Hello,

We run store hygiene for a North American supermarket group. At night we want a self-driving UV-C disinfection robot to pass along the freezer aisles and shine on the doors to its left. We need 10 a year for store trials.

The doors stand 0.5 to 1 m away. The lamps must cover them from 0.5 to 1.7 m above the floor, with at least 300 W of lamp power. Lamps and their electrical gear must be stock items from our trade wholesalers. Staff must be able to change one lamp with simple hand tools, leaving the others in place.

To pass our doors and lifts, the robot must stay within 650 mm wide, 1,200 mm long and 2,250 mm high, and weigh no more than 130 kg. Floors are dry and indoors, with falls of up to 1 in 20 and dips of 10 mm. It should travel at 0.8 m/s and stop within 0.5 m. A dead robot must be movable by hand. It should also stand a sideways push of a fifth of its weight at 1.5 m height.

Our chargers suit 24 V batteries, giving 29 V at up to 15 A to each. We want 1.5 hours with everything running, on no more than 750 W in total.

UV-C harms eyes and skin. The lamps must go out when anybody comes near, and the robot must stop for people. Stop functions should reach PL d of ISO 13849-1.

Please aim for 20,000 dollars a robot in parts and labour, with no more than 3,000 dollars of tooling for the whole project. We understand that you have a general prototype shop for metal, wood and plastics, and outside suppliers for castings, mouldings, sheet metal, gears, springs, circuit boards and coatings.

Regards,
Store Hygiene Projects

**Design reasoning**

**Lighting a whole door from a passing cart**

The doors need 1,200 mm of light. A stock four-foot T8 germicidal tube is 1,199.4 mm long, but its two 16 mm bases leave only 1,167 mm of glass. Ten tubes side by side at one height would therefore leave part of the door with no glass opposite it. I split them into two banks of five, one behind the other, and set the rear bank 306 mm higher. As the cart passes, the glass sweeps from 426 to 1,899 mm. Ten tubes of 36 W give 360 W.

The price of the step is uneven dose. Only the band from 732 to 1,593 mm lies opposite both banks. Above and below it a door has five tubes opposite it instead of ten.

Each bank is a 15 mm plywood panel with three 25 mm plywood ledges. Aluminium panels would need a nut or thread at every fixing. Plywood takes wood screws directly and needs no tooling, so the cost aim decides for it. Bright aluminium reflectors stand behind the tubes. The middle ledge has open slots, so a tube comes in sideways and a quarter turn locks it in its holders. A stainless mesh guard stands 21 mm off the glass, held by six M4 screws and tethered by its earth lead.

The tower is bolted from 40 x 40 slotted 6063 profile, with posts at 320 x 800 mm centres and its top at 1,910 mm. A welded steel frame would need a jig, and every change in the trials would mean new holes. Twelve 6 mm corner plates with five M8 screws each square the frame.

**Standing upright on a narrow base**

The push test asks for a fifth of the weight at 1.5 m. Whatever the mass, the centre of mass must then lie 0.2 x 1,500 = 300 mm inside the tyre line. Even with perfectly central weight, that means 600 mm between tyre centres, or 650 mm over 50 mm tyres, with nothing left for covers. The width limit and the push test can't both be met by a plain base, and I put the width first.

The drive tyres are 424 mm apart. I estimate 111 kg before cables, with the centre of mass 30 mm toward the lamps and 661 mm up. The cart then tips under 111 x 9.81 x 0.181 / 1.5 = 131 N, against the 218 N asked. With both casters swung inward it is about 118 N. A single steered wheel at the front would bring the tipping line so close that less than 50 N would do it, so that layout is out.

A 131 N push puts 150 N m on the tower's foot, or about 235 N up or down in each post. With stabilisers the full 218 N makes that 391 N, or 391 / 36.6 = 11 MPa in the M8 in each post's tapped core, against 640 in class 8.8. Bending at the joints is to be worked out.

**Two drives and a floor that isn't flat**

Two driven wheels steer by their difference in speed, and two casters follow. The drives sit in front because a forward quick stop at 2 m/s² shifts 111 x 2 x 0.661 / 0.795 = 185 N onto them.

I size the drives at the full 130 kg. Rolling takes 2% on the 200 mm drive wheels and about 2 x 200 / 125 = 3.2% on the smaller caster wheels, or 33 N with half the weight on each pair. A fall of 1 in 20 takes 64 N, and 0.5 m/s² takes 65 N. That is 162 N, or 8.1 N m at each drive wheel. A frameless motor of 0.75 N m through a 25:1 planetary reducer at 80% gives 15 N m lasting and about 30 at peak. The reducer is rated 25 N m, 50 at peak. At 2,390 rpm the cart does 1 m/s. Up the fall at that speed the drives draw about 97 / 0.8 / 0.8 = 152 W, if motors and drivers also reach 80%. Controls and computer take 120 W at most, so the base stays within 300 W in steady running.

Hanging the wheel on a 14 mm stub in the reducer's hollow output would bend it to about 160 MPa under a 1 kN shock, before any allowance for its keyway. I carry the wheel between two 6004 bearings in a fork of 16 mm 6061 legs instead. Its 20 mm C45 shaft then sees about 40 MPa at the keyway.

Parking on the fall needs 64 x 0.1 / 2 / 25 = 0.13 N m at each motor. The spring-applied brake gives 0.5. Each brake has a latching hand release, so a dead cart can be pushed.

Four wheels on a stiff frame would rock. The left caster therefore slides 15 mm downward, under a spring of 240 N as fitted and 140 N at full droop. It carries about 275 N on a flat floor, some 25 N of it its own weight, so it just rests on its stop, with about 10 N in hand. In a dip the spring follows the floor. On a bump the right caster lifts instead, because the weight lies toward the left front, and I estimate that each drive wheel keeps 115 N.

The caster wheels are 125 mm. Turned outward, 200 mm ones would reach 210 + 40 + 100 = 350 mm from the middle, and a reversal that swings both outward would make the cart 700 mm wide. The smaller ones keep it to 2 x (210 + 40 + 62.5) = 625 mm, so it can back out of a lift.

The caster trail is 40 mm. A vertical shock of three times its load, 825 N, bends its 20 mm kingpin to 825 x 40 / 785 = 42 MPa.

**Keeping people out of the light**

Two safety scanners watch the floor, and eight thermopile sensors look for body heat, two of them high on the tower to see over pallets. They report to a programmable safety relay on two channels. A person or a stop opens two lamp contactors in series. Only a radio reset, given from outside the sensors' reach, arms the lamps again. The drives ramp down first, then lose torque, and the brakes close.

I use two batteries, so that lamps run flat can't strand the cart. A 24 V 50 Ah pack on the deck feeds an inverter and five stock 120 V ballasts, 445 W in all. A 24 V 25 Ah pack in a tray under the deck feeds the base, up to 300 W. I count on five sixths of a pack, and 20 Ah would then last only 400 / 300 = 1.3 hours. Seventy 18650 cells of 2.6 Ah, seven in series and ten in parallel, take about 185 x 130 x 65 mm, which leaves room for the protection board in a case of 200 x 150 x 105 mm.

UV-C attacks common cable insulation, so the lamp leads are PTFE in glass-fibre sleeves, gripped in grooves in the ledges. Mains cords climb behind the panels. Power and signals enter the tray through two connectors, and the data leads have loops long enough to lower it to the floor.

**Building ten without tooling**

The tooling limit rules out injection moulds and dies. Covers, cases and brackets are laser-cut 5052, folded where needed. Thicker aluminium plates are cut from 6061, the caster forks from steel, and shafts and barrels are turned. The bowed end covers are vacuum formed ABS, and both ends share one mould. That asks for draft and rounded edges. The belly cover and tail lenses are printed.

The drives go under the front beam first, then come skirts, rear beam and casters. The tray is loaded on the bench and lifted in from below. Covers, deck, equipment, tower and lamp banks follow, and the tubes and guards go on last. Once the drive housing is off and the plugs are drawn, a complete drive drops out after two long M8 screws, with the tower in place.

**Against the brief**

- Length and height: met, 1,050 and 2,003 mm against 1,200 and 2,250.
- Width: met, 568 mm over the side fittings when driving straight, about 595 while the cart turns on the spot, and 625 when a reversal swings both casters outward.
- Mass: to be weighed. The budget is 97 kg, but my piece-by-piece estimate is 111 kg before cables, against 130.
- Light: height and lamp power met, 426 to 1,899 mm against 500 to 1,700, and 360 W against 300. Dose is to be measured, especially where only one bank stands opposite the door.
- Stock lamps and gear: standard types, but the buyer's wholesalers have yet to confirm them.
- Lamp change: met, with a hex key for six guard screws and a quarter turn.
- Speed: met, 1 m/s against 0.8.
- Stopping: 0.28 m from 1 m/s by calculation, or 0.35 m when a scanner calls it. To be tested.
- Falls: met for drive torque and brake.
- Dips: 15 mm of travel against 10. Grip is to be tested, and so is how firmly the tower stands: the left caster has only about 10 N in hand on its stop at 111 kg, and at 97 kg it would have none. The spring must be matched to the weighed cart, at 97 kg to under 275 x 97 / 111 - 25 = 215 N.
- Moving it by hand: the brake releases allow it. The effort of turning the gearboxes from the wheels is to be tested.
- Push: missed, 131 N against 218 on a level floor, and 118 with the casters swung inward. If the floor also falls 1 in 20 toward the lamps, about 94 N is enough. The cart must be pushed low, by the cross bars at 750 mm. Against people leaning on the tower it needs fold-out stabilisers on both sides, reaching at least 30 + 300 + 0.05 x 661 + 35 = 398 mm from the middle on the lamp side. The 35 mm is for the lean, 661 x 10 / (398 - 211), before feet that clear the floor by 10 mm touch it. They fold for doors and lifts, and how the cart is kept upright there has to be worked out.
- Power: 745 W against 750 in steady running, but on assumed efficiencies, so it is to be measured. Missed in acceleration up the fall: 162 / 0.8 / 0.8 + 120 + 445 = 818 W at 1 m/s. The control must cap the drives at 750 - 445 - 120 = 185 W.
- Running time: met by calculation, with five sixths of each pack: lamps 1,000 / 445 = 2.2 hours, base 500 / 300 = 1.7 hours. 1.5 hours is still to be tested.
- Charging: each battery has its own fused pair of poles for 29 V. Blade fuses should carry only three quarters of their rating for long, so 15 A ones would have no margin over the charger's full current. They are 15 / 0.75 = 20 A. The socket's poles and the diodes are rated 20 A too, and the leads are 2.5 mm² with insulation for 105 °C. A full charge is to be tested.
- People nearby: sensors look to all four sides, but how completely they cover them is to be tested, and the UV-C dose beyond their 7 m reach worked out.
- PL d: to be calculated, then validated. The person sensors have no stated level, and their series chain can hide faults. The casters shade the rear scanner, so the tail is held to 0.3 m/s in reverse and in turns.
- Cost: not costed. Parts and labour must be priced, and the one mould quoted against 3,000 dollars, before release. Stock profile, plywood, laser-cut sheet, trade ballasts and the shared mould serve it.

The model that follows still has no stabilisers. They have to be designed before its release.

design.py (build123d, millimetres) builds the pieces and their assembly, and ends with product, the parts list, where each made piece names the folder of its shop programs. Its other words: bodies: what moves as one, the first standing still; joins: how the copies of a body hold; joints: a tree, each at 0 in the pose drawn; stops: copies that meet at the end of a range; couples: gears, screws, belts and cables; rolls: how it runs on the floor; springs: their two ends; cables: drawn only; order: each copy with the way it comes from, and how far; show: about six seconds of the product at work; along: threaded on before the wire is fixed; yearly: how many are made in a year; spec: the ratings, loads, sizes and flows of such a product; drives: what moves each axis. Part 1 of 5:

FILE: design.py
"""UV-C disinfection cart: a two-wheel-drive base with two casters, and a tower with ten tubes on its left side."""

import math
from functools import cache

from build123d import *


# The origin lies on the floor under the middle of the base; +y is forward, the lamps are at -x.
RIGHT, LEFT, AHEAD, BACK, UP, DOWN = (1, 0, 0), (-1, 0, 0), (0, 1, 0), (0, -1, 0), (0, 0, 1), (0, 0, -1)
BOTH = (-1, 1)
ON_FLOOR = (Align.CENTER, Align.CENTER, Align.MIN)
HANGING = (Align.CENTER, Align.CENTER, Align.MAX)
PITCH = {3: 0.5, 4: 0.7, 5: 0.8, 6: 1, 8: 1.25, 12: 1.75}
CLEAR = {3: 3.4, 4: 4.5, 5: 5.5, 6: 6.6, 8: 9}
CLINCH = {4: (5.4, 7.9, 2), 5: (6.4, 8.7, 2), 6: (8.7, 11, 4)}  # shank, body, height
BEARING = {"6004": (20, 27, 42, 12), "6001": (12, 17.1, 28, 8), "6000": (10, 15.1, 26, 8), "608": (8, 12.5, 22, 7)}  # bore, inner ring, outside, width
GLAND_D, GLAND_PITCH, GLAND_FLATS, GLAND_H = 16, 1.5, 20, 27
KEYWAY = {2: (1.2, 1), 3: (1.8, 1.4), 5: (3, 2.3), 6: (3.5, 2.8)}  # DIN 6885: depth in the shaft and in the hub
SLIDE = 0.03  # taken off a spigot or shaft that slides into its bore
TIGHT = 0.02  # the grip of a wheel on its bearings
DRAW_UP = 1  # a shoulder stops so far short, so that its nut clamps the stack
END_PLAY = 0.3
WINDOW_R = 10  # corners of lightening and cable windows
THIN = 1.5  # sheet of covers and cases, and its inner bend radius

# Tower frame
PROFILE, PROFILE_CORNER, CORE_HOLE = 40, 3, 6.8  # 40 x 40, slot 8
SLOT_W, SLOT_LIP, SLOT_DEEP, SLOT_ROOM, SLOT_WEB = 8.2, 4.5, 12.2, 20, 1.6
SLOT_SEAT, SLOT_WALL = 16, 2.3  # a light section: its lips are thick only where a nut bears
VOID, VOID_AT = 7, 14.9
POST_X, POST_Y, FRAME_TOP, TIE_Z = 160, 400, 1910, 750
DECK_Z, DECK_T = 320, 4
FRAME_X, FRAME_Y = POST_X + PROFILE / 2, POST_Y + PROFILE / 2
RAIL_Z, POST_FOOT, TOP_RAIL_Z = DECK_Z + PROFILE / 2, DECK_Z + PROFILE, FRAME_TOP - PROFILE / 2
POST_L, CROSS_L, TOP_RAIL_L = FRAME_TOP - POST_FOOT, 2 * POST_X - PROFILE, 2 * POST_Y - PROFILE
POST_THREAD, RAIL_BOLT_Y, M8_BORE = 26, 326, 14
TIE_HOLES = [s * (POST_X - k * PROFILE) for s in BOTH for k in (1, 2)]
TIE_THREAD = 17
GUSSET_T = 6
GUSSET_OUTLINE = [(x * PROFILE, y * PROFILE) for x, y in ((-0.5, -0.5), (2.5, -0.5), (2.5, 0.5), (0.5, 2.5), (-0.5, 2.5))]
GUSSET_HOLES = [(x * PROFILE, y * PROFILE) for x, y in ((0, 0), (1, 0), (2, 0), (0, 1), (0, 2))]
BRACKET_T, BRACKET_W = 6, 36

# Chassis
BASE_X, SKIRT_T, SKIRT_Y = 275, 4, 455
INNER_X = BASE_X - SKIRT_T
SKIRT_H, SKIRT_END_H, SKIRT_STEP = 125, 98, 265
SKIRT_FITTING, SKIRT_FITTING_D, SKIRT_STUD = (115, 272), 22, (0, 240)  # y, z
RIGHT_SENSOR, CHARGER_SCREWS, CHARGER_FLANGE = (40, 240), [(0, s * 18) for s in BOTH], 3
BEAM_SEAT, BEAM_SEAT_WINDOW, BEAM_SEAT_ROWS = (115, 72, 8), (75, 52), 44  # a plate inside each end of a skirt
SKIRT_SENSORS, SKIRT_BUZZER = [(s * 200, SKIRT_FITTING[1]) for s in BOTH], (-SKIRT_FITTING[0], SKIRT_FITTING[1])  # on the lamp side
DECK_SEAM, DECK_END, SEAM = 366, 422, 0.5
DECK_SLOT, DECK_SLOTS = (32, 7), [(s * 246, y) for s in BOTH for y in (-14, 10)]
DECK_CABLE_AT, DECK_CABLE_D = (-60, 25), 40
BEAM_T, BEAM_IN, BEAM_OUT = 20, -85, 40  # y on a beam counts outward from the line of the posts
BEAM_Z = DECK_Z - DECK_T - BEAM_T
BEAM_WINDOWS = [(0, -22, 76, 90), (-106, -10, 68, 64), (106, -10, 68, 64)]  # x, y, width, length
BEAM_END_HOLES = (-65, 30)
BEAM_M8 = [(s * POST_X, RAIL_BOLT_Y - POST_Y) for s in BOTH] + [(s * (FRAME_X + PROFILE / 2), 0) for s in BOTH]
BEAM_DECK_HOLES = [(x, -48) for x in (-246, 246)] + [(x, -65) for x in (-100, 100)]
BEAM_PLATE_HOLES = [(s * 55, -5) for s in BOTH]
BEAM_FASCIA_HOLES = [(x, 32) for x in (-225, -80, 80, 225)]
BEAM_HANGERS = [(s * 55, y) for y in (22, -65) for s in BOTH]  # the outer pair also carries the sensor bracket
BULKHEAD_Y, BULKHEAD_T, BULKHEAD_H = 256, 12, 90
BULKHEAD_Z = DECK_Z - DECK_T - BULKHEAD_H
BULKHEAD_MID = BULKHEAD_Y + BULKHEAD_T / 2
BULKHEAD_END_HOLES, BULKHEAD_TOP_HOLES = (14, 64), (-200, 0, 200)
BULKHEAD_WINDOW = (195, 42, 96, 50)  # x, height, width, depth
CABLE_WINDOW, CABLE_WINDOW_Z, LINER_T = (150, 34), 278, 1.5
M5_THREAD = 14
TRAY_X, TRAY_Y, TRAY_Z, TRAY_H, TRAY_T = 135, 250, 160, 90, 2
TRAY_FLOOR = TRAY_Z + TRAY_T
TRAY_SCREWS = (-110, 0, 110)  # along the underside of each bulkhead
TRAY_VENT, TRAY_VENTS = (6, 60), [*range(-40, 41, 20), *range(170, 231, 20)]
TRAY_PLUG, TRAY_PLUG_FLANGE, TRAY_PLUG_SCREWS, TRAY_PLUG_INSERT = (94, 43, 105), (113, 43, 8), (103, 32), (80, 33, 12)  # EN 175301-801 housing, size 16 B
TRAY_PLUG_AT = (105, 205)  # one on each side, at y, z
HOOD_GLAND, HOOD_GLAND_AT, HOOD_ENTRY_PCD = (34, 22), (22, 70), 16  # two multi-hole glands on each hood: across and high; from its middle and from the wall

# Fascias, lights and sensors
FASCIA_TIP, FASCIA_R, FASCIA_H, FASCIA_T, FASCIA_EDGE, FASCIA_DRAFT = 525, 560, 88, 4, 7, 3
FASCIA_CENTRE = FASCIA_TIP - FASCIA_R - POST_Y  # measured as on a beam
LENS_X, LENS_Z, LENS_W, LENS_H, LENS_CORNER = 196, 279, 124, 32, 9
LENS_PROUD, LENS_FLANGE, LENS_RIM, LENS_PLAY = 1, 2, 4, 0.3
LED_BOARD, LED_HOLES, LED_DEPTH, BOARD_T = (120, 24), 108, 18, 1.6
CAMERA, CAMERA_X, CAMERA_SCREWS, CAMERA_WINDOW, SENSOR_Z = (90, 25, 25), 60, 45, (86, 22), 266
PIR_X, PIR_D, PIR_THREAD, PIR_WINDOW = 146, 22, 16, 26
SENSOR_BRACKET_X, SENSOR_BRACKET_Y, SENSOR_BRACKET_H, SENSOR_BRACKET_T = 164, (10, 78), 50, 2
BELLY_Z, BELLY_TOP, BELLY_WALL = 145, 229, 3
BELLY_FLOOR = [(98, -440), (70, -388), (70, -270)]  # the right half; the waist lets the casters swing
BELLY_RIM = [(146, -480), (122, -388), (122, -270)]
BELLY_POST_D, BELLY_POST_BORE, BELLY_SEAT = 17, 11, 5
BELLY_SENSOR_Z = 190
LOOKOUT, LOOKOUT_TOP, LOOKOUT_WINDOW, LOOKOUT_SCREWS = (80, 50, 78), 225, 45, (56, 26)  # a safety scanner, and its top under the nose
LOOKOUT_BRACKET_T, LOOKOUT_Y, LOOKOUT_FLANGE = 3, 445.5, (134, 24)
SCANNER_Y, SCANNER_TOP, SCANNER_PAD, LOOKOUT_CORNER = -315, 193, 6, 20  # the second one sits in the belly cover, and its window hangs below
WLAN_AT = (0, 62)  # the computer's aerial on the front fascia

# Wheels
WHEEL_D, WHEEL_W, RIM_D = 200, 50, 136
AXLE_Z = WHEEL_D / 2
M12_RELIEF, M12_WASHER, SPACER_D, SHAFT_EDGE, COLLAR_T = (9.4, 3), 2.5, 26, 1.1, 5

# Drive: z runs outboard along the axle from the inboard face of the inner leg
DRIVE_X, DRIVE_Y, RATIO = 167, 395, 25
LEG_T, INNER_LEG_W, OUTER_LEG_W, LEG_BELOW, LEG_CHAMFER, LEG_CORNER, LEG_LIP_D = 16, 90, 64, 48, 18, 8, 38
LEG_H = BEAM_Z - AXLE_Z
LEG_SCREW, LEG_DOWEL, DOWEL = 31, 16, (6, 20)
LEG_WINDOW, LEG_WINDOW_Y = (50, 90), 105
WHEEL_GAP = 4
WHEEL_AT = LEG_T + WHEEL_GAP
OUTER_LEG_AT = WHEEL_AT + WHEEL_W + WHEEL_GAP
HANGER, HANGER_EDGE = (80, 40, OUTER_LEG_AT - LEG_T), 1.5  # the block between the legs: width, height, length
HANGER_SCREWS = [(s * 16, LEG_H - 24) for s in BOTH]
LEG_HOLES = [(s * (DRIVE_X + LEG_T + HANGER[2] / 2), DRIVE_Y - POST_Y) for s in BOTH]
SHAFT_STUB, SHAFT_END = (14, 20), 107  # diameter and length in the reducer; the threaded end
WHEEL_KEY, STUB_KEY, INPUT_KEY, BRAKE_KEY = (6, 32, 45), (5, 16, -9), (3, 10, -39), (2, 8, -118)  # size, length, middle
REDUCER_D, REDUCER_L, REDUCER_FLANGE, REDUCER_PCD, REDUCER_PILOT = 70, 48, (88, 6), 79, (30, 2)
MOTOR_D, MOTOR_L, MOTOR_WALL, MOTOR_PCD, MOTOR_ROOM_D, MOTOR_LIP_D = 84, 59, 10, 42, 68, 22
MOTOR_FACE = -REDUCER_L
MOTOR_BACK = MOTOR_FACE - MOTOR_L
MOTOR_LEAD_AT, MOTOR_LEAD_D, MOTOR_FLAT, GLUE_GAP = -94, 9, (2, 27), 0.05  # the socket seats on a flat of this depth and length
MOTOR_SOCKET, BRAKE_SOCKET = (23, 10, 22), (12, 8, 17)  # thread, from, to
MOTOR_PLUG, BRAKE_PLUG = (26, 70), (20, 54)  # both pass the bulkhead's window
STATOR_D, STATOR_BORE, STACK, WINDINGS, STATOR_AT, SLOTS = 70, 51, 10, 5, -68, 18  # frameless motor 70 x 10
ROTOR_D, ROTOR_BORE, ROTOR_L, POLES = 49.8, 40, 14, 20
ROTOR_AT = STATOR_AT + (ROTOR_L - STACK) / 2
ROTOR_ENDS = (-157, -32)
CAP_T, CAP_SPIGOT, CAP_PLAY, CAP_PCD, CAP_LIP_D, CAP_THREAD = 6, 3, 0.1, 77, 18, 7.5
WAVE_WASHER, WAVES = (21.6, 17.8, 0.3, 1.2), 3  # for a 608 bearing: outside, bore, sheet, height at 30 N
WAVE_ROOM = 1  # the washer preloads both rotor bearings, and so keeps the encoder disc in its gap
BRAKE_D, BRAKE_L, BRAKE_PCD = 56, 29, 48
BRAKE_AT = MOTOR_BACK - CAP_T
BRAKE_LEAD_AT = BRAKE_L - 6  # from the face that bolts to the motor
BRAKE_PIVOT, BRAKE_RELEASE, STIRRUP, STIRRUP_BOSS, STIRRUP_STOP = 12, 12, (61, 2, 10), 41, 33  # hand release: place, degrees; bore, band, width
RELEASE_X, RELEASE_SLOT, RELEASE_HANDLE = DRIVE_X + BRAKE_AT - BRAKE_PIVOT, (22, 10), (6, 28, 16)  # rod, reach, ball
ENCODER_PLATE_T, ENCODER_SCREWS, ENCODER_GRUB_AT = 3, 40, 8
ENCODER_AT = BRAKE_AT - BRAKE_L - ENCODER_PLATE_T
HOUSING_TOP, HOUSING_SCREWS, M4_THREAD = 150, (20, 110), 11  # above the axle

# Casters: z runs up the pivot from the floor
CASTER_X, CASTER_Y, TRAIL = 210, -360, 40
CASTER_D, CASTER_RIM = 125, 72  # small enough to stay within the width limit when both are turned outward
CASTER_AXLE_Z = CASTER_D / 2
FORK_T, FORK_GAP, FORK_TOP, FORK_NOSE, FORK_EYE = 5, 60, 218, 28, 18
FORK_TAB, FORK_TAB_PLAY = (30, -8), 0.4  # length and middle
AXLE_D, AXLE_L, AXLE_THREAD, AXLE_SPACER_D, AXLE_PLAY = 12, 120, 26, 17, 0.3
RACE_SUNK = 6  # the wheel's bearings lie so deep that the hub keeps both spacers until the axle is in
AXLE_RACE = WHEEL_W / 2 - RACE_SUNK
HUB_BORE, SLEEVE_COLLAR, COLLAR_PLAY = 24, 6, 0.8  # a collar holds each loose sleeve on the axis until its pin is in
KINGPIN_HEAD, KINGPIN_FLATS, KINGPIN_TOP = (32, 5), 27, 299
FORK_SPACER_L, SLEEVE_L = 10, 26
LOWER_RACE = FORK_TOP + FORK_SPACER_L
UPPER_RACE = LOWER_RACE + BEARING["6004"][3] + SLEEVE_L
RACE_TOP = UPPER_RACE + BEARING["6004"][3]
KINGPIN_L, KINGPIN_SHOULDER = KINGPIN_TOP - FORK_TOP + FORK_T, RACE_TOP - DRAW_UP - FORK_TOP + FORK_T  # from under its head
BARREL_D, BARREL_FOOT, BARREL_FLANGE, BARREL_SPIGOT, BARREL_BORE, BARREL_PCD = 56, 222, (96, 10), (44, 4), 36, 80
CIRCLIP = (44.5, 1.85, 1.75)  # DIN 472 42: groove diameter, groove width, ring

# The left caster stands against a stop and a spring pushes it down into a dip, so that both drive wheels stay on the floor
DROOP, SLIDER_D, SLIDER_PLAY, SLIDER_HEAD = 15, 50, 0.05, (58, 6)
GUIDE_D, GUIDE_SPIGOT, GUIDE_BUSH, GUIDE_LIP = 68, (64, 2), (55, 40), (52, 3)
GUIDE_RELIEF = 0.3  # its spigot stops short of the floor of the register, so that only the flange seats
GUIDE_STOP = GUIDE_SPIGOT[1] - SLIDER_HEAD[1] - DROOP  # from the underside of the beam
SPRING_WIRE, SPRING_D, SPRING_COILS, SPRING_FREE = 3.5, 42, 4, 66  # 240 N as fitted, 140 N at full droop; the caster carries 275 N
SPRING_POCKET, SPRING_FOOT, SPANNER_WAY = (44, 16), RACE_TOP + 4, 30
SPRING_L = BEAM_Z + SPRING_POCKET[1] - SPRING_FOOT

# Inside the tray
TRACTION, TRACTION_Y = (200, 150, 105), -160
STRAP_W, STRAP_FOOT, STRAP_ARM_W, STRAP_LIP, STRAP_PLAY = 60, 26, 40, 20, 0.8
PAD, PAD_ROOM = (160, 50, 3), 2  # foam under the strap
TRACTION_POLES = [(-82, 58), (-50, 58)]
STRAP_HOLE_X = TRACTION[0] / 2 + 18
CONTROL_BOARD, CONTROL_HOLES, CONTROL_AT, STANDOFF = (100, 80), (90, 70), (68, -20), (4.2, 10)
CONTROL_PLUGS = {
    "supply": (-30, 32), "left brake": (-14, 32), "right brake": (0, 32), "drive contactor": (14, 32), "safety link": (30, 32),
    "lamp state": (-30, -32), "precharge": (-15, -32), "computer": (0, -32), "left tail": (16, -32), "right tail": (30, -32),
}
TERMINAL_RISE, POLE, POLE_COVER, POLE_FUSE, POLE_THREAD = 8, (16, 10), (20, 13), (20, 26), 9
TRAY_UNITS = {  # size, and the middle of each copy
    "Computer": ((115, 105, 48), [(-66, -20)]),
    "Motor driver": ((110, 76, 34), [(-66, 195), (66, 195)]),
    "Drive contactor": ((56, 44, 52), [(-45, 70)]),
    "Drive precharge": ((50, 28, 26), [(-35, 128)]),
    "Charge diode": ((50, 28, 22), [(35, 128)]),
    "Converter": ((74, 52, 30), [(45, 70)]),
}
WALL_UNITS = {"Main fuse": ((70, 28, 26), (-190, 178)), "Fuse block": ((64, 28, 26), (-112, 178))}  # outside the left wall, under the skirt's edge: size, y and z

# Equipment on the deck
CASE, CASE_Y, LID_SKIRT = (236, 390, 75), -210, 22
CASE_X = CASE[0] / 2 - THIN
CASE_FEET = [(x, y) for x in (-90, 0, 90) for y in (-85, 150)]  # the middle pair holds the mounting rail too
LID_SCREWS, LID_SCREW_Z = (-150, 150), 62
CASE_SOCKETS, CASE_SOCKET_D = [(x, z) for x in (-47, -11) for z in (21, 53)], 20
SOCKET_CODES = {"Charge plus socket": 60, "Inverter minus socket": 100, "Charge minus socket": 140, "Inverter plus socket": 180}  # degrees between the two keys
CASE_BUTTONS, CASE_BUTTON_D = [(-86, 21), (-86, 53), (24, 42)], 12
ROCKER, ROCKER_AT = (19, 7), (24, 61)
METER, METER_AT, CASE_VENT, CASE_VENT_AT = (56, 26), (78, 48), (80, 9), (66, 17)
CASE_INLET, CASE_INLET_AT, LID_EARTH = (100, 30), (-30, 40), (-34, 180)
AERIAL, AERIAL_AT, AERIAL_THREAD = (9, 82), (95, 175), 10
DIN_RAIL, DIN_RAIL_Y = (35, 7.5, 300), 10  # EN 60715 top-hat rail
RAIL_UNITS = {  # width, and the y of each copy
    "Safety relay": (67.5, [-106]), "Radio stop receiver": (22.5, [-60.5]), "Lamp precharge": (18, [-40]), "Lamp contactor": (54, [-3, 52]),
    "Lamp fuse": (27, [93]), "Branch fuses": (27, [121]), "Lamp charge diode": (18, [144]),
}
INVERTER, INVERTER_AT, INVERTER_FEET = (85, 370, 77), (28, 10), (56, 300)
INVERTER_TERMINALS, INVERTER_TERMINAL_Z = (-150, -120, 160), 58  # plus, minus and the mains outlet
STRIP, STRIP_AT, STRIP_FEET, PLUG_PITCH, PLUG_H = (52, 260, 40), (-74, 50), 220, 46, 46
PLUG_BODY, BLADE, BLADE_PITCH, BLADE_Y, EARTH_PIN, EARTH_PIN_Y = (26, 27, 26), (1.52, 6.35, 17.5), 12.7, 5.2, (4.75, 20.6), -6.7  # NEMA 5-15
CONTACT_GRIP = 0.04  # a socket's contacts spring apart by so much
LAMP_BATTERY, LAMP_BATTERY_Y = (250, 240, 175), 215
LAMP_POLES = [(68, 109), (102, 109)]
CLAMP, CLAMP_BOLTS, CLAMP_WINDOW, CLAMP_ROD = (284, 172, 3), (264, 146), (150, 68), 200
CLAMP_Y = 203  # its front edge stays 27 short of the poles
STOP_BAR = (2 * FRAME_X, 30, 6)
STOP_BAR_Y = LAMP_BATTERY_Y - LAMP_BATTERY[1] / 2 - STOP_BAR[1] / 2
CHOCKS = [(s * 55, LAMP_BATTERY_Y + LAMP_BATTERY[1] / 2) for s in BOTH]  # two brackets take the battery's throw in braking
CHOCK_BOLTS = [(x, y + PROFILE / 2) for x, y in CHOCKS]

# Lamp banks: on a panel x runs rearward from its middle, y up from its lower edge, z toward the lamps
PANEL_W, PANEL_T = 435, 15
LEDGE_D, LEDGE_T, LEDGE_SCREW_X, LEDGE_PILOT = 70, 25, 185, (2.8, 28)
TUBE_D, TUBE_L, TUBE_PITCH, TUBE_OFF, TUBES = 26, 1199.4, 74, 36, 5  # IEC 60081 T8, four feet
TUBE_X = [(k - (TUBES - 1) / 2) * TUBE_PITCH for k in range(TUBES)]
TUBE_SLOT = 32  # in the middle ledge, open toward the guard: a tube goes in sideways and touches only its holders
LAMP_BASE, LAMP_PINS = (25.5, 16), (2.4, 7.2, 12.7)  # IEC 60061 G13
SOCKET, SOCKET_EAR, SOCKET_LEAD = (30, 12.5), (12, 3), 8
SOCKET_SCREWS, SOCKET_PILOT = [(-20, 0), (20, 0)], (2.1, 14)
LEAD_WAYS, LEAD_WAY_D = [(x + TUBE_PITCH / 2, 11) for x in TUBE_X[:-1]], 14  # through the ledges, in line with the ridges of the reflectors
LAMP_LEAD_D, LEAD_GROOVE, LEAD_BEND = 4, (6, 3.5), (12, 10)  # a groove, wide and deep, grips each lead under the cover; the room at its ends, long and deep
LEAD_COVER, LEAD_COVER_NOTCH, LEAD_COVER_PILOT = (340, 50, 4), 26, 15
LEAD_COVER_SCREWS = [(LEAD_WAYS[0][0], TUBE_OFF), (0, 14), (LEAD_WAYS[-1][0], TUBE_OFF)]
POST_ON_PANEL = POST_Y - PANEL_W / 2
LEDGE_ROWS = (0, 650, 1250)  # the end ledges of both banks lie a stock lamp apart
LEAD_HOLES_Y = LEDGE_ROWS[-1] + LEDGE_T + 22  # the leads of the rear bank go through its panel and stay below its top
BANKS = {
    "rear": dict(side=-1, z=678, height=1322, windows=[(0, 314, 214, 579), (0, 296, 816, 1092)], bolts=(72, 420, 770, 1060), ties=(597, 1093, 1103)),
    "front": dict(side=1, z=372, height=1363, windows=[(15, 290, 208, 597), (35, 240, 758, 957)], bolts=(72, 460, 850, 1200), ties=(908, 1288)),
}  # a window: middle, width, lower edge, upper edge
RAIL_BOLTS_X, KERF_SLOT = (-20, -160), (0, 290, 730, 4)  # on the rear panel
TIE_HOLE, TIE_BAND, LOW_TIE_Z, PILOT, TAPPING_CLEAR = 6, (4.8, 1.2), 586, 2.5, 4
REFLECTOR_L, REFLECTOR_T, REFLECTOR_FLAT, REFLECTOR_WING, REFLECTOR_ROWS, REFLECTOR_END = 520, 0.5, 22, 12, (124, 680), 15
REFLECTOR_STUD = 160  # its earth stud stands in a window of the panel
GUARD_H, MESH, MESH_WIRE, MESH_UPRIGHTS = 1325, (25, 12.5), 1.6, 17
RIB, RIB_WALL, RIB_X, RIB_NOTCH = 15, 1, (-187.5, -37.5, 37.5, 187.5), (28, 6.5)  # square tubes behind the mesh, between and beside the lamps
RIB_RIVETS, RIB_STUD, RIVET, INSERT = [37.5 + 300 * k for k in range(5)], 75, (4.8, 16), (8, 10, 6)  # shank, flange; thread, length, pilot
RIB_ACCESS, RIB_SLEEVE = 8.5, (8, 5.3, 15)  # a screw's head or the earth stud's sleeve passes one wall and bears on the other, so that none crushes the tube
SPLICE, SPLICE_Z, SPLICE_HOLES = (70, 560, 3), 975, [(s * 20, y) for s in BOTH for y in (-250, 0, 250)]
SPLICES = [((19, -243, 1840), (12, 18)), ((-60, -16, 1735), (20, 8))]  # the splices of each bank: the first, and the step to the next
SPLICE_PAIR = 14  # each of the two cores has its own wire nut
CLIP, CLIP_REACH, CLIP_HOLES = (26, 12, 1.2), 21, [(20, -25), (20, 270)]  # bore, width, band

# Two person sensors stand out from the top rail over the front bank, and look over freezers and pallets
PERCH_Y, PERCH_T, PERCH_BACK, PERCH_SCREWS = 110, 2, 15, [(s * 30, 0) for s in BOTH]
PERCH_EAR, PERCH_EAR_AT, PERCH_SPLAY, PERCH_DROP = (40, 40), (36, 103), 35, 22

# Ballast panel: x runs rearward, y up, z inward
GREY_H, GREY_Z, GREY_RIM, GREY_SPACER = 508, 1466, 16, 15
GREY_X = FRAME_X + GREY_SPACER + THIN
GREY_SCREWS = [(s * POST_Y, y) for s in BOTH for y in (-222, 236)]
GREY_DOT_D, GREY_DOT_PITCH, GREY_DOTS, GREY_DOT_AT = 6, 14, 35, 10.5
BALLAST, BALLAST_HOLES, BALLAST_PITCH, BALLAST_AT = (60, 260, 35), (44, 246), 116, (55, 86)
BALLAST_FOOT = 3
BALLASTS = [(BALLAST_AT[0] + k * BALLAST_PITCH, BALLAST_AT[1]) for k in (2, 1, 0, -1, -2)]
GREY_EARTH, FRAME_EARTHS = (-340, -200), [(-POST_X, s * 25, POST_FOOT) for s in BOTH]  # earth studs, one on the frame for each bank
PENNY, LEAD_TIE_X = (20, 5.3, 1.2), 125  # the washer that grips the mesh at its earth stud; the tie on the battery stop
TOOTHED = {5: (10, 5.3, 0.6), 8: (15, 8.4, 0.8)}  # DIN 6798 A: these washers bite through the coat

# Stop station, 68 x 68
STOP_BOX, STOP_H, STOP_BASE_H, STOP_WALL, STOP_FIX, STOP_Z = 68, 53, 27, 2.5, (40, 54), 1180
STOP_HEAD, STOP_COLLAR, STOP_RISE, STOP_TRAVEL = (40, 19), (29.5, 11), 39, 5


def on(at, z=UP, x=None):
    """A place at a point, with its z axis along z."""
    return Location(Plane(origin=at, z_dir=z, x_dir=x))


def circle_of(pcd, count, start=0):
    return [(pcd / 2 * math.cos(a), pcd / 2 * math.sin(a)) for a in (math.radians(start + 360 * k / count) for k in range(count))]


def corners_of(w, l, x=0, y=0):
    return [(x + a * w / 2, y + b * l / 2) for a in BOTH for b in BOTH]


def drilled(points, d):
    """Round holes in the sketch that is being drawn."""
    with Locations(*points):
        Circle(d / 2, mode=Mode.SUBTRACT)


def tapped(places, d, deep):
    """Blind tapped holes, drilled three pitches deeper than their thread."""
    with Locations(*places):
        Hole(d / 2, deep)
        Hole((d - PITCH[d]) / 2, deep + 3 * PITCH[d])


def half_section(outside, inside=(), edge=0.5):
    """The sketch to revolve about z, from steps (diameter, from, to); its outer corners are broken."""
    with BuildSketch(Plane.XZ) as half:
        for steps, mode in ((outside, Mode.ADD), (inside, Mode.SUBTRACT)):
            for d, a, b in steps:
                with Locations((0, min(a, b))):
                    Rectangle(d / 2, abs(b - a), align=Align.MIN, mode=mode)
        face = half.sketch_local.face()
        outer = [v for v in face.vertices() if v.X > 0.01 and sum(face.is_inside((v.X + a * 0.05, v.Y + b * 0.05)) for a in BOTH for b in BOTH) == 1]
        if edge:
            chamfer(outer, edge)
    return half.sketch


def folded(plane, middle, t, r=None):
    """The section of a bent sheet, from the corners of its middle line."""
    with BuildSketch(plane) as section:
        with BuildLine():
            FilletPolyline(*middle, radius=(r or t) + t / 2)
        trace(line_width=t)
    return section.sketch


def channel(plane, half, high, t):
    """The section of a U that stands on z = 0: its outer half width and height."""
    return folded(plane, [(t / 2 - half, high), (t / 2 - half, t / 2), (half - t / 2, t / 2), (half - t / 2, high)], t)


def keyseat(key, shaft_d):
    """A closed keyway on the +y side of the shaft that is being built."""
    size, length, middle = key
    with BuildSketch(Plane((0, shaft_d / 2 - KEYWAY[size][0], middle), x_dir=UP, z_dir=AHEAD)) as slot:
        SlotOverall(length, size)
    extrude(slot.sketch, amount=size, mode=Mode.SUBTRACT)


def keyed_bore(d, size, a, b):
    """A bore from z = a to b with its keyway at +y."""
    with Locations((0, 0, a)):
        Cylinder(d / 2, b - a, align=ON_FLOOR, mode=Mode.SUBTRACT)
        Box(size, d / 2 + KEYWAY[size][1], b - a, align=(Align.CENTER, Align.MIN, Align.MIN), mode=Mode.SUBTRACT)


# ---------------------------------------------------------------- chassis


def beam_blank():
    with BuildPart() as beam:
        with BuildSketch():
            with Locations((0, (BEAM_IN + BEAM_OUT) / 2)):
                Rectangle(2 * INNER_X, BEAM_OUT - BEAM_IN)
            for x, y, w, l in BEAM_WINDOWS:
                with Locations((x, y)):
                    RectangleRounded(w, l, WINDOW_R, mode=Mode.SUBTRACT)
            drilled(BEAM_M8, 8)
            drilled(BEAM_DECK_HOLES + BEAM_PLATE_HOLES + BEAM_HANGERS, 5)
        extrude(amount=BEAM_T)
        tapped([(x, y, BEAM_T) for x, y in BEAM_FASCIA_HOLES], 4, M4_THREAD)
        tapped([on((s * INNER_X, y, BEAM_T / 2), (s, 0, 0)) for s in BOTH for y in BEAM_END_HOLES], 5, M5_THREAD)
    return beam.part


HANGER_DOWELS, HANGER_BOLTS = ([(x, y + s * off) for x, y in LEG_HOLES for s in BOTH] for off in (LEG_DOWEL, LEG_SCREW))
DRIVE_BEAM_M8 = HANGER_BOLTS + [(x, y - POST_Y) for x, y in CHOCK_BOLTS]


def make_drive_beam():
    with BuildPart() as beam:
        add(beam_blank())
        with Locations(*DRIVE_BEAM_M8):
            Hole(4)
        with Locations(*HANGER_DOWELS):
            Hole((DOWEL[0] + SLIDE) / 2)  # the dowels are tight in the hangers, and slide in here
    return beam.part


BARREL_SEATS = [(-s * CASTER_X, -CASTER_Y - POST_Y) for s in BOTH]
BARREL_SCREWS = [(x + a, y + b) for x, y in BARREL_SEATS for a, b in circle_of(BARREL_PCD, 4, 45)]


def make_caster_beam():
    sprung, fixed = BARREL_SEATS
    with BuildPart() as beam:
        add(beam_blank())
        with Locations(fixed):
            Hole(BARREL_SPIGOT[0] / 2)
        with Locations(on((*sprung, 0), DOWN)):
            for d, deep in (GUIDE_SPIGOT, SPRING_POCKET, (SPANNER_WAY, BEAM_T)):
                Hole(d / 2, deep)
        with Locations(*BARREL_SCREWS):
            Hole(3)
    return beam.part


def make_bulkhead():
    x, y, w, h = BULKHEAD_WINDOW
    with BuildPart() as bulkhead:
        with BuildSketch():
            Rectangle(2 * INNER_X, BULKHEAD_H, align=(Align.CENTER, Align.MIN))
            with Locations((0, CABLE_WINDOW_Z - BULKHEAD_Z)):
                RectangleRounded(*CABLE_WINDOW, WINDOW_R, mode=Mode.SUBTRACT)
            with Locations((-x, y), (x, y)):
                RectangleRounded(w, h, WINDOW_R, mode=Mode.SUBTRACT)
        extrude(amount=BULKHEAD_T)
        tapped([on((s * INNER_X, y, BULKHEAD_T / 2), (s, 0, 0)) for s in BOTH for y in BULKHEAD_END_HOLES], 5, M5_THREAD)
        tapped([on((x, BULKHEAD_H, BULKHEAD_T / 2), AHEAD) for x in BULKHEAD_TOP_HOLES], 5, M5_THREAD)
        tapped([on((x, 0, BULKHEAD_T / 2), BACK) for x in TRAY_SCREWS], 5, M5_THREAD)
    return bulkhead.part


SKIRT_SCREWS = [(s * (POST_Y + y), BEAM_Z + BEAM_T / 2) for s in BOTH for y in BEAM_END_HOLES] + [(s * BULKHEAD_MID, BULKHEAD_Z + z) for s in BOTH for z in BULKHEAD_END_HOLES]


BEAM_SEAT_Y, BEAM_SEAT_Z = POST_Y + sum(BEAM_END_HOLES) / 2, BEAM_Z - BEAM_SEAT[1] / 2
BEAM_SEAT_HOLES = corners_of(BEAM_END_HOLES[1] - BEAM_END_HOLES[0], BEAM_SEAT_ROWS)
BEAM_SEAT_SCREWS = [(s * BEAM_SEAT_Y + y, BEAM_SEAT_Z + z) for s in BOTH for y, z in BEAM_SEAT_HOLES]
CHARGER_HOLES = [(SKIRT_FITTING[0] + y, SKIRT_FITTING[1] + z - DECK_Z) for y, z in CHARGER_SCREWS]


def make_beam_seat():
    """It stiffens a skirt's end from inside, and the end of a beam lies on it."""
    with BuildPart() as seat:
        with BuildSketch():
            RectangleRounded(*BEAM_SEAT[:2], 3)
            RectangleRounded(*BEAM_SEAT_WINDOW, WINDOW_R, mode=Mode.SUBTRACT)
            drilled(BEAM_SEAT_HOLES, 5)
        extrude(amount=BEAM_SEAT[2])
    return seat.part


def skirt_blank():
    rise = SKIRT_H - SKIRT_END_H  # the ends are cut up to clear the swinging forks
    half = [(SKIRT_Y, 0), (SKIRT_Y, -SKIRT_END_H), (SKIRT_STEP + 2 * rise, -SKIRT_END_H), (SKIRT_STEP, -SKIRT_H)]
    with BuildPart() as skirt:
        with BuildSketch() as flat:
            Polygon(*[(-x, y) for x, y in half], *half[::-1], align=None)
            fillet(flat.vertices(), 4)
            drilled([(y, z - DECK_Z) for y, z in SKIRT_SCREWS + BEAM_SEAT_SCREWS + [SKIRT_STUD]], CLEAR[5])
            drilled([(SKIRT_FITTING[0], SKIRT_FITTING[1] - DECK_Z)], SKIRT_FITTING_D + 0.4)
        extrude(amount=SKIRT_T)
    return skirt.part


def make_skirt():
    with BuildPart() as skirt:
        add(skirt_blank())
        with Locations((RIGHT_SENSOR[0], RIGHT_SENSOR[1] - DECK_Z)):
            Hole(SKIRT_FITTING_D / 2 + 0.2)
        with Locations(*CHARGER_HOLES):
            Hole(1.5)
    return skirt.part


def make_lamp_side_skirt():
    with BuildPart() as skirt:
        add(skirt_blank())
        with Locations(*[(y, z - DECK_Z) for y, z in SKIRT_SENSORS + [SKIRT_BUZZER]]):
            Hole(SKIRT_FITTING_D / 2 + 0.2)
    return skirt.part


DECK_SCREWS = [(x, s * (POST_Y + y)) for s in BOTH for x, y in BEAM_DECK_HOLES] + [(x, s * BULKHEAD_MID) for s in BOTH for x in BULKHEAD_TOP_HOLES]
CASE_NUTS = [(x, CASE_Y + y) for x, y in CASE_FEET]
CLAMP_NUTS = corners_of(*CLAMP_BOLTS, y=CLAMP_Y)


def sunk(points, d, top):
    """Countersunk holes for ISO 10642 screws."""
    with Locations(*[(x, y, top) for x, y in points]):
        CounterSinkHole(CLEAR[d] / 2, 1.12 * d, counter_sink_angle=90)


def make_deck():
    with BuildPart() as deck:
        with BuildSketch():
            RectangleRounded(2 * (INNER_X - SEAM), 2 * DECK_SEAM, 2)
            drilled([(s * POST_X, e * RAIL_BOLT_Y) for s in BOTH for e in BOTH] + CHOCK_BOLTS, CLEAR[8])
            drilled([DECK_CABLE_AT], DECK_CABLE_D)
            drilled(CASE_NUTS, CLINCH[5][0])
            drilled(CLAMP_NUTS, CLINCH[6][0])
        extrude(amount=DECK_T)
        sunk(DECK_SCREWS, 5, DECK_T)
    return deck.part


def make_deck_end():
    with BuildPart() as plate:
        with BuildSketch():
            with Locations((0, DECK_END - POST_Y)):
                RectangleRounded(2 * (INNER_X - SEAM), DECK_END - DECK_SEAM - 2 * SEAM, 2, align=(Align.CENTER, Align.MAX))
            with Locations(*DECK_SLOTS):
                SlotOverall(*DECK_SLOT, mode=Mode.SUBTRACT)
            drilled(BEAM_M8[2:], CLEAR[8])
        extrude(amount=DECK_T)
        sunk(BEAM_PLATE_HOLES, 5, DECK_T)
    return plate.part


def unit_feet(size, x=0, y=0):
    """Two tapped holes at opposite corners under an electrical unit."""
    return [(x + s * (size[0] / 2 - 8), y + s * (size[1] / 2 - 8)) for s in BOTH]


UNIT_SCREWS = [p for size, middles in TRAY_UNITS.values() for middle in middles for p in unit_feet(size, *middle)]
STRAP_SCREWS = [(s * STRAP_HOLE_X, TRACTION_Y) for s in BOTH]
CONTROL_POSTS = corners_of(*CONTROL_HOLES, *CONTROL_AT)
TRAY_HANGERS = [(x, s * BULKHEAD_MID) for s in BOTH for x in TRAY_SCREWS]
PLUG_FEET = corners_of(*TRAY_PLUG_SCREWS)


def on_tray(s, at, floor=TRAY_Z):
    """A place outside a side wall of the tray, from its y and z; its own y points up."""
    return on((s * TRAY_X, at[0], at[1] - TRAY_Z + floor), (s, 0, 0), (0, s, 0))


def wall_screws(floor=TRAY_Z):
    plugs = [on_tray(s, TRAY_PLUG_AT, floor) * Pos(*foot) for s in BOTH for foot in PLUG_FEET]
    return plugs + [on_tray(-1, at, floor) * Pos(*foot) for size, at in WALL_UNITS.values() for foot in unit_feet(size)]


def make_tray():
    """It hangs under the bulkheads by two flanges. With its two hoods off it is lowered to the floor; the data plugs are drawn, and it slides out under a skirt."""
    t, flange = TRAY_T, BULKHEAD_Z - TRAY_Z
    end = [(BULKHEAD_Y + BULKHEAD_T, flange - t / 2), (TRAY_Y - t / 2, flange - t / 2), (TRAY_Y - t / 2, t / 2)]
    with BuildPart() as tray:
        extrude(channel(Plane.XZ, TRAY_X, TRAY_H, t), amount=TRAY_Y - 2 * t, both=True)
        extrude(folded(Plane.YZ, end + [(-y, z) for y, z in end[::-1]], t), amount=TRAY_X - 2 * t, both=True)
        with BuildSketch(Plane.YZ):
            with Locations(*[(y, TRAY_H / 2) for y in TRAY_VENTS]):
                SlotOverall(TRAY_VENT[1], TRAY_VENT[0], rotation=90)
            with Locations((TRAY_PLUG_AT[0], TRAY_PLUG_AT[1] - TRAY_Z)):
                RectangleRounded(TRAY_PLUG_INSERT[0] + 2, TRAY_PLUG_INSERT[1] + 2, 2)
        extrude(amount=TRAY_X, both=True, mode=Mode.SUBTRACT)
        with Locations(*wall_screws(0)):
            Hole(CLEAR[4] / 2, t)
        with Locations(*[(x, y, flange) for x, y in TRAY_HANGERS]):
            Hole(CLEAR[6] / 2, t)
        for points, d in ((UNIT_SCREWS, CLEAR[4]), (STRAP_SCREWS, CLINCH[5][0]), (CONTROL_POSTS, STANDOFF[0])):
            with Locations(*points):
                Hole(d / 2, TRAY_T)
    return tray.part


def make_battery_strap():
    """A hat over the battery's length, with a lipped arm across it."""
    t = TRAY_T
    x, y, top = TRACTION[0] / 2 + STRAP_PLAY + t / 2, TRACTION[1] / 2 + STRAP_PLAY + t / 2, TRACTION[2] + PAD_ROOM + t / 2
    half = [(x + STRAP_FOOT, t / 2), (x, t / 2), (x, top)]
    with BuildPart() as strap:
        extrude(folded(Plane.XZ, half + [(-a, b) for a, b in half[::-1]], t), amount=STRAP_W / 2, both=True)
        extrude(folded(Plane.YZ, [(-y, top - STRAP_LIP), (-y, top), (y, top), (y, top - STRAP_LIP)], t), amount=STRAP_ARM_W / 2, both=True)
        with Locations((-STRAP_HOLE_X, 0), (STRAP_HOLE_X, 0)):
            Hole(CLEAR[6] / 2, t)
    return strap.part


def fascia_mass(inset, spread=36):
    """All that lies inside the fascia's skin, less inset. The origin is on the line of the posts at deck height, +y outward."""
    lean = math.tan(math.radians(FASCIA_DRAFT))
    r = lambda z: FASCIA_R - (FASCIA_H + z) * lean - inset
    low, near = -FASCIA_H - 20, -FASCIA_CENTRE - 10
    start = Plane.XZ.rotated((0, 0, 90 - spread))
    with BuildPart() as mass:
        with BuildSketch(Plane((0, FASCIA_CENTRE, 0), x_dir=start.x_dir, z_dir=start.z_dir)) as section:
            Polygon((near, low), (r(low), low), (r(-inset), -inset), (near, -inset), align=None)
            fillet(section.vertices().group_by(Axis.Y)[-1].sort_by(Axis.X)[-1], max(FASCIA_EDGE - inset, 1))
        revolve(axis=Axis((0, FASCIA_CENTRE, 0), UP), revolution_arc=2 * spread)
    return mass.part


def fascia_shell():
    with BuildPart() as shell:
        add(fascia_mass(0))
        add(fascia_mass(FASCIA_T, 38), mode=Mode.SUBTRACT)
        with Locations((0, DECK_END + SEAM - POST_Y, -FASCIA_H)):
            Box(2 * (INNER_X - SEAM), FASCIA_R, 2 * FASCIA_H, align=(Align.CENTER, Align.MIN, Align.MIN), mode=Mode.INTERSECT)
        sunk(BEAM_FASCIA_HOLES, 4, 0)
    return shell.part


def lens_outline(x, grow=0):
    with BuildSketch(Plane.XZ) as outline:
        with Locations((x, LENS_Z - DECK_Z)):
            RectangleRounded(LENS_W + 2 * grow, LENS_H + 2 * grow, LENS_CORNER + grow)
    return outline.sketch


def make_rear_fascia():
    with BuildPart() as fascia:
        add(fascia_shell())
        for s in BOTH:
            extrude(lens_outline(s * LENS_X), amount=FASCIA_R, dir=AHEAD, mode=Mode.SUBTRACT)
    return fascia.part


def sensor_openings():
    with BuildSketch(Plane.XZ) as openings:
        with Locations(*[(s * CAMERA_X, SENSOR_Z - DECK_Z) for s in BOTH]):
            SlotOverall(*CAMERA_WINDOW)
        with Locations(*[(s * PIR_X, SENSOR_Z - DECK_Z) for s in BOTH]):
            Circle(PIR_WINDOW / 2)
    return openings.sketch


def make_front_fascia():
    with BuildPart() as fascia:
        add(fascia_shell())
        extrude(sensor_openings(), amount=FASCIA_R, dir=AHEAD, mode=Mode.SUBTRACT)
        with Locations(WLAN_AT):
            Hole(AERIAL_THREAD / 2 + 0.25)
    return fascia.part


def led_seat(side):
    """Where a tail light's board lies, as seen from the fascia; its z axis points at the lens."""
    a = side * math.asin(LENS_X / FASCIA_R)
    r = FASCIA_R - LED_DEPTH - BOARD_T
    return on((r * math.sin(a) + side * 3, FASCIA_CENTRE + r * math.cos(a), LENS_Z - DECK_Z), (math.sin(a), math.cos(a), 0), (-math.cos(a), math.sin(a), 0))


def make_left_lens():
    posts = [led_seat(1) * Pos(s * LED_HOLES / 2, 0, BOARD_T) for s in BOTH]
    with BuildPart() as flange:
        extrude(lens_outline(LENS_X, LENS_RIM), amount=FASCIA_R, dir=AHEAD)
        add(fascia_mass(FASCIA_T), mode=Mode.INTERSECT)
    with BuildPart() as lens:
        extrude(lens_outline(LENS_X, -LENS_PLAY), amount=FASCIA_R, dir=AHEAD)
        add(fascia_mass(-LENS_PROUD), mode=Mode.INTERSECT)
        add(flange.part)
        add(fascia_mass(FASCIA_T + LENS_FLANGE, 38), mode=Mode.SUBTRACT)
        with Locations(*posts):
            Cylinder(3.5, LED_DEPTH - 7, align=ON_FLOOR)
            Hole(1.1, 9)
    return lens.part


def make_right_lens():
    with BuildPart() as lens:
        add(mirror(make_left_lens(), Plane.YZ, mode=Mode.PRIVATE))
    return lens.part


def board(size, holes, d):
    with BuildPart() as pcb:
        with BuildSketch():
            Rectangle(*size)
            drilled(holes, d)
        extrude(amount=BOARD_T)
    return pcb.part


def make_light_board():
    return board(LED_BOARD, [(s * LED_HOLES / 2, 0) for s in BOTH], 3.2)


def make_control_board():
    return board(CONTROL_BOARD, corners_of(*CONTROL_HOLES), 3.2)


CAMERA_HOLES = [s * CAMERA_X + e * CAMERA_SCREWS / 2 for s in BOTH for e in BOTH]

def make_sensor_bracket():
    t, (near, far), z = SENSOR_BRACKET_T, SENSOR_BRACKET_Y, SENSOR_Z - BEAM_Z
    with BuildPart() as bracket:
        extrude(folded(Plane.YZ, [(near, -t / 2), (far - t / 2, -t / 2), (far - t / 2, -SENSOR_BRACKET_H)], t), amount=SENSOR_BRACKET_X, both=True)
        with Locations(*BEAM_HANGERS[:2]):
            Hole(CLEAR[5] / 2, t)
        for xs, d in ((CAMERA_HOLES, CLEAR[3]), ((-CAMERA_X, CAMERA_X), 14), ((-PIR_X, PIR_X), PIR_THREAD + 0.4)):
            with Locations(*[on((x, far, z), AHEAD) for x in xs]):
                Hole(d / 2, t)
    return bracket.part


LOOKOUT_HOLES = corners_of(*LOOKOUT_SCREWS, y=LOOKOUT[1] / 2)
LOOKOUT_BRACKET_HOLES = [(x, LOOKOUT_Y - POST_Y - LOOKOUT_BRACKET_T, LOOKOUT_TOP - BEAM_Z + SENSOR_BRACKET_T - y) for x, y in LOOKOUT_HOLES]


def make_scanner_bracket():
    """It hangs under the sensor bracket, on the same two screws; z = 0 is its top."""
    t, face, top = LOOKOUT_BRACKET_T, LOOKOUT_Y - POST_Y, LOOKOUT_TOP - BEAM_Z + SENSOR_BRACKET_T
    middle = BEAM_HANGERS[0][1]
    with BuildPart() as bracket:
        extrude(folded(Plane.YZ, [(middle, -t / 2), (face - t / 2, -t / 2), (face - t / 2, top - LOOKOUT[1])], t), amount=LOOKOUT[0] / 2, both=True)
        with BuildSketch():
            with Locations((0, middle)):
                RectangleRounded(*LOOKOUT_FLANGE, 4)
            drilled(BEAM_HANGERS[:2], CLEAR[5])
        extrude(amount=-t)
        with Locations(*[on(at, BACK) for at in LOOKOUT_BRACKET_HOLES]):
            CounterSinkHole(CLEAR[4] / 2, 1.12 * 4, t, 90)
    return bracket.part


def belly_outline(z, inset):
    k = (z - BELLY_Z) / (BELLY_TOP - BELLY_Z)
    half = [(a + k * (c - a), b + k * (d - b)) for (a, b), (c, d) in zip(BELLY_FLOOR, BELLY_RIM)]
    half = [(x - 1.3 * inset, y - SCANNER_Y + e * inset) for (x, y), e in zip(half, (1 / math.cos(BELLY_LEAN), 0, -1))]
    with BuildSketch(Plane.XY.offset(z - BELLY_Z)) as outline:
        Polygon(*half, *[(-x, y) for x, y in half[::-1]], align=None)
        fillet(outline.vertices(), 10 - inset)
    return outline.sketch


BELLY_POSTS = [(x, -POST_Y - y) for x, y in BEAM_HANGERS]
BELLY_LEAN = math.atan2(BELLY_FLOOR[0][1] - BELLY_RIM[0][1], BELLY_TOP - BELLY_Z)  # of its rear wall
BELLY_SENSOR = on((0, BELLY_FLOOR[0][1] - SCANNER_Y - (BELLY_SENSOR_Z - BELLY_Z) * math.tan(BELLY_LEAN), BELLY_SENSOR_Z - BELLY_Z), (0, -math.cos(BELLY_LEAN), -math.sin(BELLY_LEAN)), RIGHT)
BELLY_SCANNER = on((0, LOOKOUT[2] / 2, SCANNER_TOP - BELLY_Z), BACK, LEFT)


def make_belly_cover():
    high, (w, h, deep) = BEAM_Z - BELLY_Z, LOOKOUT
    with BuildPart() as cover:
        loft([belly_outline(BELLY_Z, 0), belly_outline(BELLY_TOP, 0)], ruled=True)
        loft([belly_outline(BELLY_Z + BELLY_WALL, BELLY_WALL), belly_outline(BELLY_TOP + 1, BELLY_WALL)], ruled=True, mode=Mode.SUBTRACT)
        with Locations(*[(x, y - SCANNER_Y, 0) for x, y in BELLY_POSTS]):
            Cylinder(BELLY_POST_D / 2, high, align=ON_FLOOR)
            Hole(BELLY_POST_BORE / 2, high - BELLY_SEAT)
            Hole(CLEAR[5] / 2)
        with BuildSketch() as opening:
            with Locations((0, deep / 2)):
                Rectangle(w + 2, deep + 1, align=(Align.CENTER, Align.MAX))
            fillet(opening.vertices().group_by(Axis.Y)[0], LOOKOUT_CORNER + 1)
        extrude(amount=BELLY_WALL, mode=Mode.SUBTRACT)
        with Locations((0, (deep + SCANNER_PAD) / 2)):
            Box(w + 20, SCANNER_PAD, h + 5, align=ON_FLOOR)
        with Locations(BELLY_SCANNER), Locations(*LOOKOUT_HOLES):
            Hole(CLEAR[4] / 2, SCANNER_PAD)
        with Locations(BELLY_SENSOR):
            Hole(SKIRT_FITTING_D / 2 + 0.3, 2 * BELLY_WALL)
    return cover.part


# ---------------------------------------------------------------- drive


def leg_bore(deep):
    """The bearing seat, open toward the wheel, and the lip behind it."""
    revolve(half_section([(LEG_LIP_D, -1, LEG_T), (BEARING["6004"][2], LEG_T - deep, LEG_T + 1)], edge=0), axis=Axis.Z, mode=Mode.SUBTRACT)
    with Locations((0, 0, LEG_T)):
        CounterSinkHole(BEARING["6004"][2] / 2, BEARING["6004"][2] / 2 + 0.5, 1, 90)


LEG_SIDE = [(INNER_LEG_W / 2 - LEG_CHAMFER, -LEG_BELOW), (INNER_LEG_W / 2, LEG_CHAMFER - LEG_BELOW), (INNER_LEG_W / 2, LEG_H)]


def make_inner_leg():
    with BuildPart() as leg:
        with BuildSketch() as flat:
            Polygon(*LEG_SIDE, *[(-x, y) for x, y in LEG_SIDE[::-1]], align=None)
            fillet(flat.vertices().filter_by(lambda v: v.Y < 0), LEG_CORNER)
            with Locations((0, LEG_WINDOW_Y)):
                RectangleRounded(*LEG_WINDOW, WINDOW_R, mode=Mode.SUBTRACT)
            drilled(circle_of(REDUCER_PCD, 4, 45), 5)
            drilled(HANGER_SCREWS, CLEAR[8])
        extrude(amount=LEG_T)
        leg_bore(BEARING["6004"][3])
        tapped([on((s * INNER_LEG_W / 2, y, LEG_T / 2), (s, 0, 0)) for s in BOTH for y in HOUSING_SCREWS], 4, M4_THREAD)
    return leg.part


def make_leg_hanger():
    """It stays under the beam. A whole drive slides up astride it until both legs bear on the beam, and two bolts from inboard clamp them."""
    w, h, l = HANGER
    top = lambda x: on((x, LEG_H, l / 2), AHEAD)
    with BuildPart() as hanger:
        with BuildSketch():
            with Locations((0, LEG_H)):
                Rectangle(w, h, align=(Align.CENTER, Align.MAX))
            drilled(HANGER_SCREWS, CLEAR[8])
        extrude(amount=l)
        chamfer(hanger.edges().filter_by(Axis.X).group_by(Axis.Y)[0], HANGER_EDGE)
        with Locations(*[top(s * LEG_SCREW) for s in BOTH]):
            Hole(CLEAR[8] / 2)
        with Locations(*[top(s * LEG_DOWEL) for s in BOTH]):
            Hole(DOWEL[0] / 2, DOWEL[1] / 2 + 2)
    return hanger.part


def make_outer_leg():
    """The shaft lines it up before the two bolts are tightened."""
    with BuildPart() as leg:
        with BuildSketch():
            Rectangle(OUTER_LEG_W, LEG_H, align=(Align.CENTER, Align.MIN))
            Circle(OUTER_LEG_W / 2)
            drilled(HANGER_SCREWS, 8)
        extrude(amount=LEG_T)
        leg_bore(BEARING["6004"][3] + END_PLAY)
    return leg.part


def m12_end(shoulder, end):
    return [(M12_RELIEF[0], shoulder, shoulder + M12_RELIEF[1]), (12, shoulder + M12_RELIEF[1], end)]


SHAFT_SEAT, SHAFT_SHOULDER = LEG_T - BEARING["6004"][3] - 1, OUTER_LEG_AT + BEARING["6004"][3] - DRAW_UP


def make_wheel_shaft():
    d = BEARING["6004"][0]
    steps = [(SHAFT_STUB[0] - SLIDE, -SHAFT_STUB[1], SHAFT_SEAT), (d, SHAFT_SEAT, LEG_T), (SPACER_D, LEG_T, WHEEL_AT), (d, WHEEL_AT, SHAFT_SHOULDER), *m12_end(SHAFT_SHOULDER, SHAFT_END)]
    with BuildPart() as shaft:
        revolve(half_section(steps, edge=SHAFT_EDGE), axis=Axis.Z)
        keyseat(WHEEL_KEY, d)
        keyseat(STUB_KEY, SHAFT_STUB[0])
    return shaft.part


def spacer(d, bore, length, collar=None):
    """collar: the diameter of one round its middle."""
    steps = [(d, 0, length)] + ([(collar, (length - SLEEVE_COLLAR) / 2, (length + SLEEVE_COLLAR) / 2)] if collar else [])
    with BuildPart() as ring:
        revolve(half_section(steps, [(bore + 0.2, 0, length)], 0.3), axis=Axis.Z)
    return ring.part


def make_wheel_spacer():
    return spacer(SPACER_D, BEARING["6004"][0], WHEEL_GAP)


def make_clamp_collar():
    """It carries the pull of an M12 nut out to a bearing's inner ring."""
    return spacer(SPACER_D, 12, COLLAR_T)


def make_motor_housing():
    """z = 0 is the face on the reducer."""
    d, width = BEARING["6000"][2:]
    outside = [(MOTOR_D, -MOTOR_L, 0), (REDUCER_PILOT[0] - SLIDE, 0, REDUCER_PILOT[1])]
    inside = [(MOTOR_LIP_D, -MOTOR_L, REDUCER_PILOT[1]), (d, -MOTOR_L, width - MOTOR_WALL), (MOTOR_ROOM_D, -MOTOR_L, -MOTOR_WALL), (STATOR_D + GLUE_GAP, -MOTOR_L, STATOR_AT - MOTOR_FACE)]
    with BuildPart() as housing:
        revolve(half_section(outside, inside, 0.4), axis=Axis.Z)
        with Locations(*circle_of(MOTOR_PCD, 4, 45)):
            Hole(CLEAR[4] / 2, MOTOR_WALL)
        tapped([on((x, y, -MOTOR_L), DOWN) for x, y in circle_of(CAP_PCD, 4, 45)], 3, CAP_THREAD)
        with Locations((0, MOTOR_D / 2 - MOTOR_FLAT[0], -MOTOR_L)):
            Box(MOTOR_D, *MOTOR_FLAT, align=(Align.CENTER, Align.MIN, Align.MIN), mode=Mode.SUBTRACT)
        with Locations(on((0, MOTOR_D / 2, MOTOR_LEAD_AT - MOTOR_FACE), AHEAD)):
            Hole(GLAND_D / 2, 10)
    return housing.part


def make_motor_cap():
    """z = 0 is the face that the brake disc runs on."""
    top, (d, width) = CAP_T + CAP_SPIGOT, BEARING["608"][2:]
    with BuildPart() as cap:
        revolve(half_section([(MOTOR_D, 0, CAP_T), (STATOR_D + GLUE_GAP - CAP_PLAY, CAP_T, top)], [(CAP_LIP_D, 0, top), (d, top - width - WAVE_ROOM, top)], 0.4), axis=Axis.Z)
        with Locations(*circle_of(CAP_PCD, 4, 45)):
            Hole(CLEAR[3] / 2)
        with Locations(*circle_of(BRAKE_PCD, 3, 90)):
            Hole(1.5)
    return cap.part


def make_rotor_shaft():
    front, back, collar = MOTOR_FACE - MOTOR_WALL, MOTOR_BACK + CAP_SPIGOT, ROTOR_AT - ROTOR_L
    steps = [(BEARING["608"][0], ROTOR_ENDS[0], back), (12, back, collar - 2), (ROTOR_BORE + 4, collar - 2, collar),
             (ROTOR_BORE - GLUE_GAP, collar, ROTOR_AT), (14, ROTOR_AT, front), (BEARING["6000"][0], front, ROTOR_ENDS[1])]
    with BuildPart() as shaft:
        revolve(half_section(steps, edge=0.4), axis=Axis.Z)
        keyseat(INPUT_KEY, BEARING["6000"][0])
        keyseat(BRAKE_KEY, BEARING["608"][0])
    return shaft.part


ENCODER_HOLES = [(s * ENCODER_SCREWS / 2, 0) for s in BOTH]


def make_encoder_plate():
    with BuildPart() as plate:
        with BuildSketch():
            Circle(BRAKE_D / 2 + 2)
            drilled([(0, 0)], 12)
            drilled(circle_of(BRAKE_PCD, 3, 90), CLEAR[3])
            drilled(ENCODER_HOLES, 3)
        extrude(amount=ENCODER_PLATE_T)
    return plate.part


def make_drive_housing():
    """One of two halves; the origin lies on the axle, +y points away from it."""
    t, (low, bend, _) = THIN, LEG_SIDE
    k = t / 2 * math.tan(math.radians(22.5))
    middle = [(SEAM, low[1] - t / 2), (low[0] + k, low[1] - t / 2), (bend[0] + t / 2, bend[1] - k), (bend[0] + t / 2, HOUSING_TOP)]
    with BuildPart() as half:
        extrude(folded(Plane.YZ, middle, t), amount=DRIVE_X + LEG_T, both=True)
        with Locations(*[on((s * (DRIVE_X + LEG_T / 2), bend[0], z), AHEAD) for s in BOTH for z in HOUSING_SCREWS]):
            Hole(CLEAR[5] / 2, t)
        swing = bend[0] * math.tan(math.radians(BRAKE_RELEASE))
        with BuildSketch(Plane.XZ.offset(-bend[0])), Locations(*[(s * (RELEASE_X - swing / 2), 0) for s in BOTH]):
            SlotOverall(*RELEASE_SLOT)  # for the handles of the brakes; in the rear half they are vents
        extrude(amount=-t, mode=Mode.SUBTRACT)
    return half.part
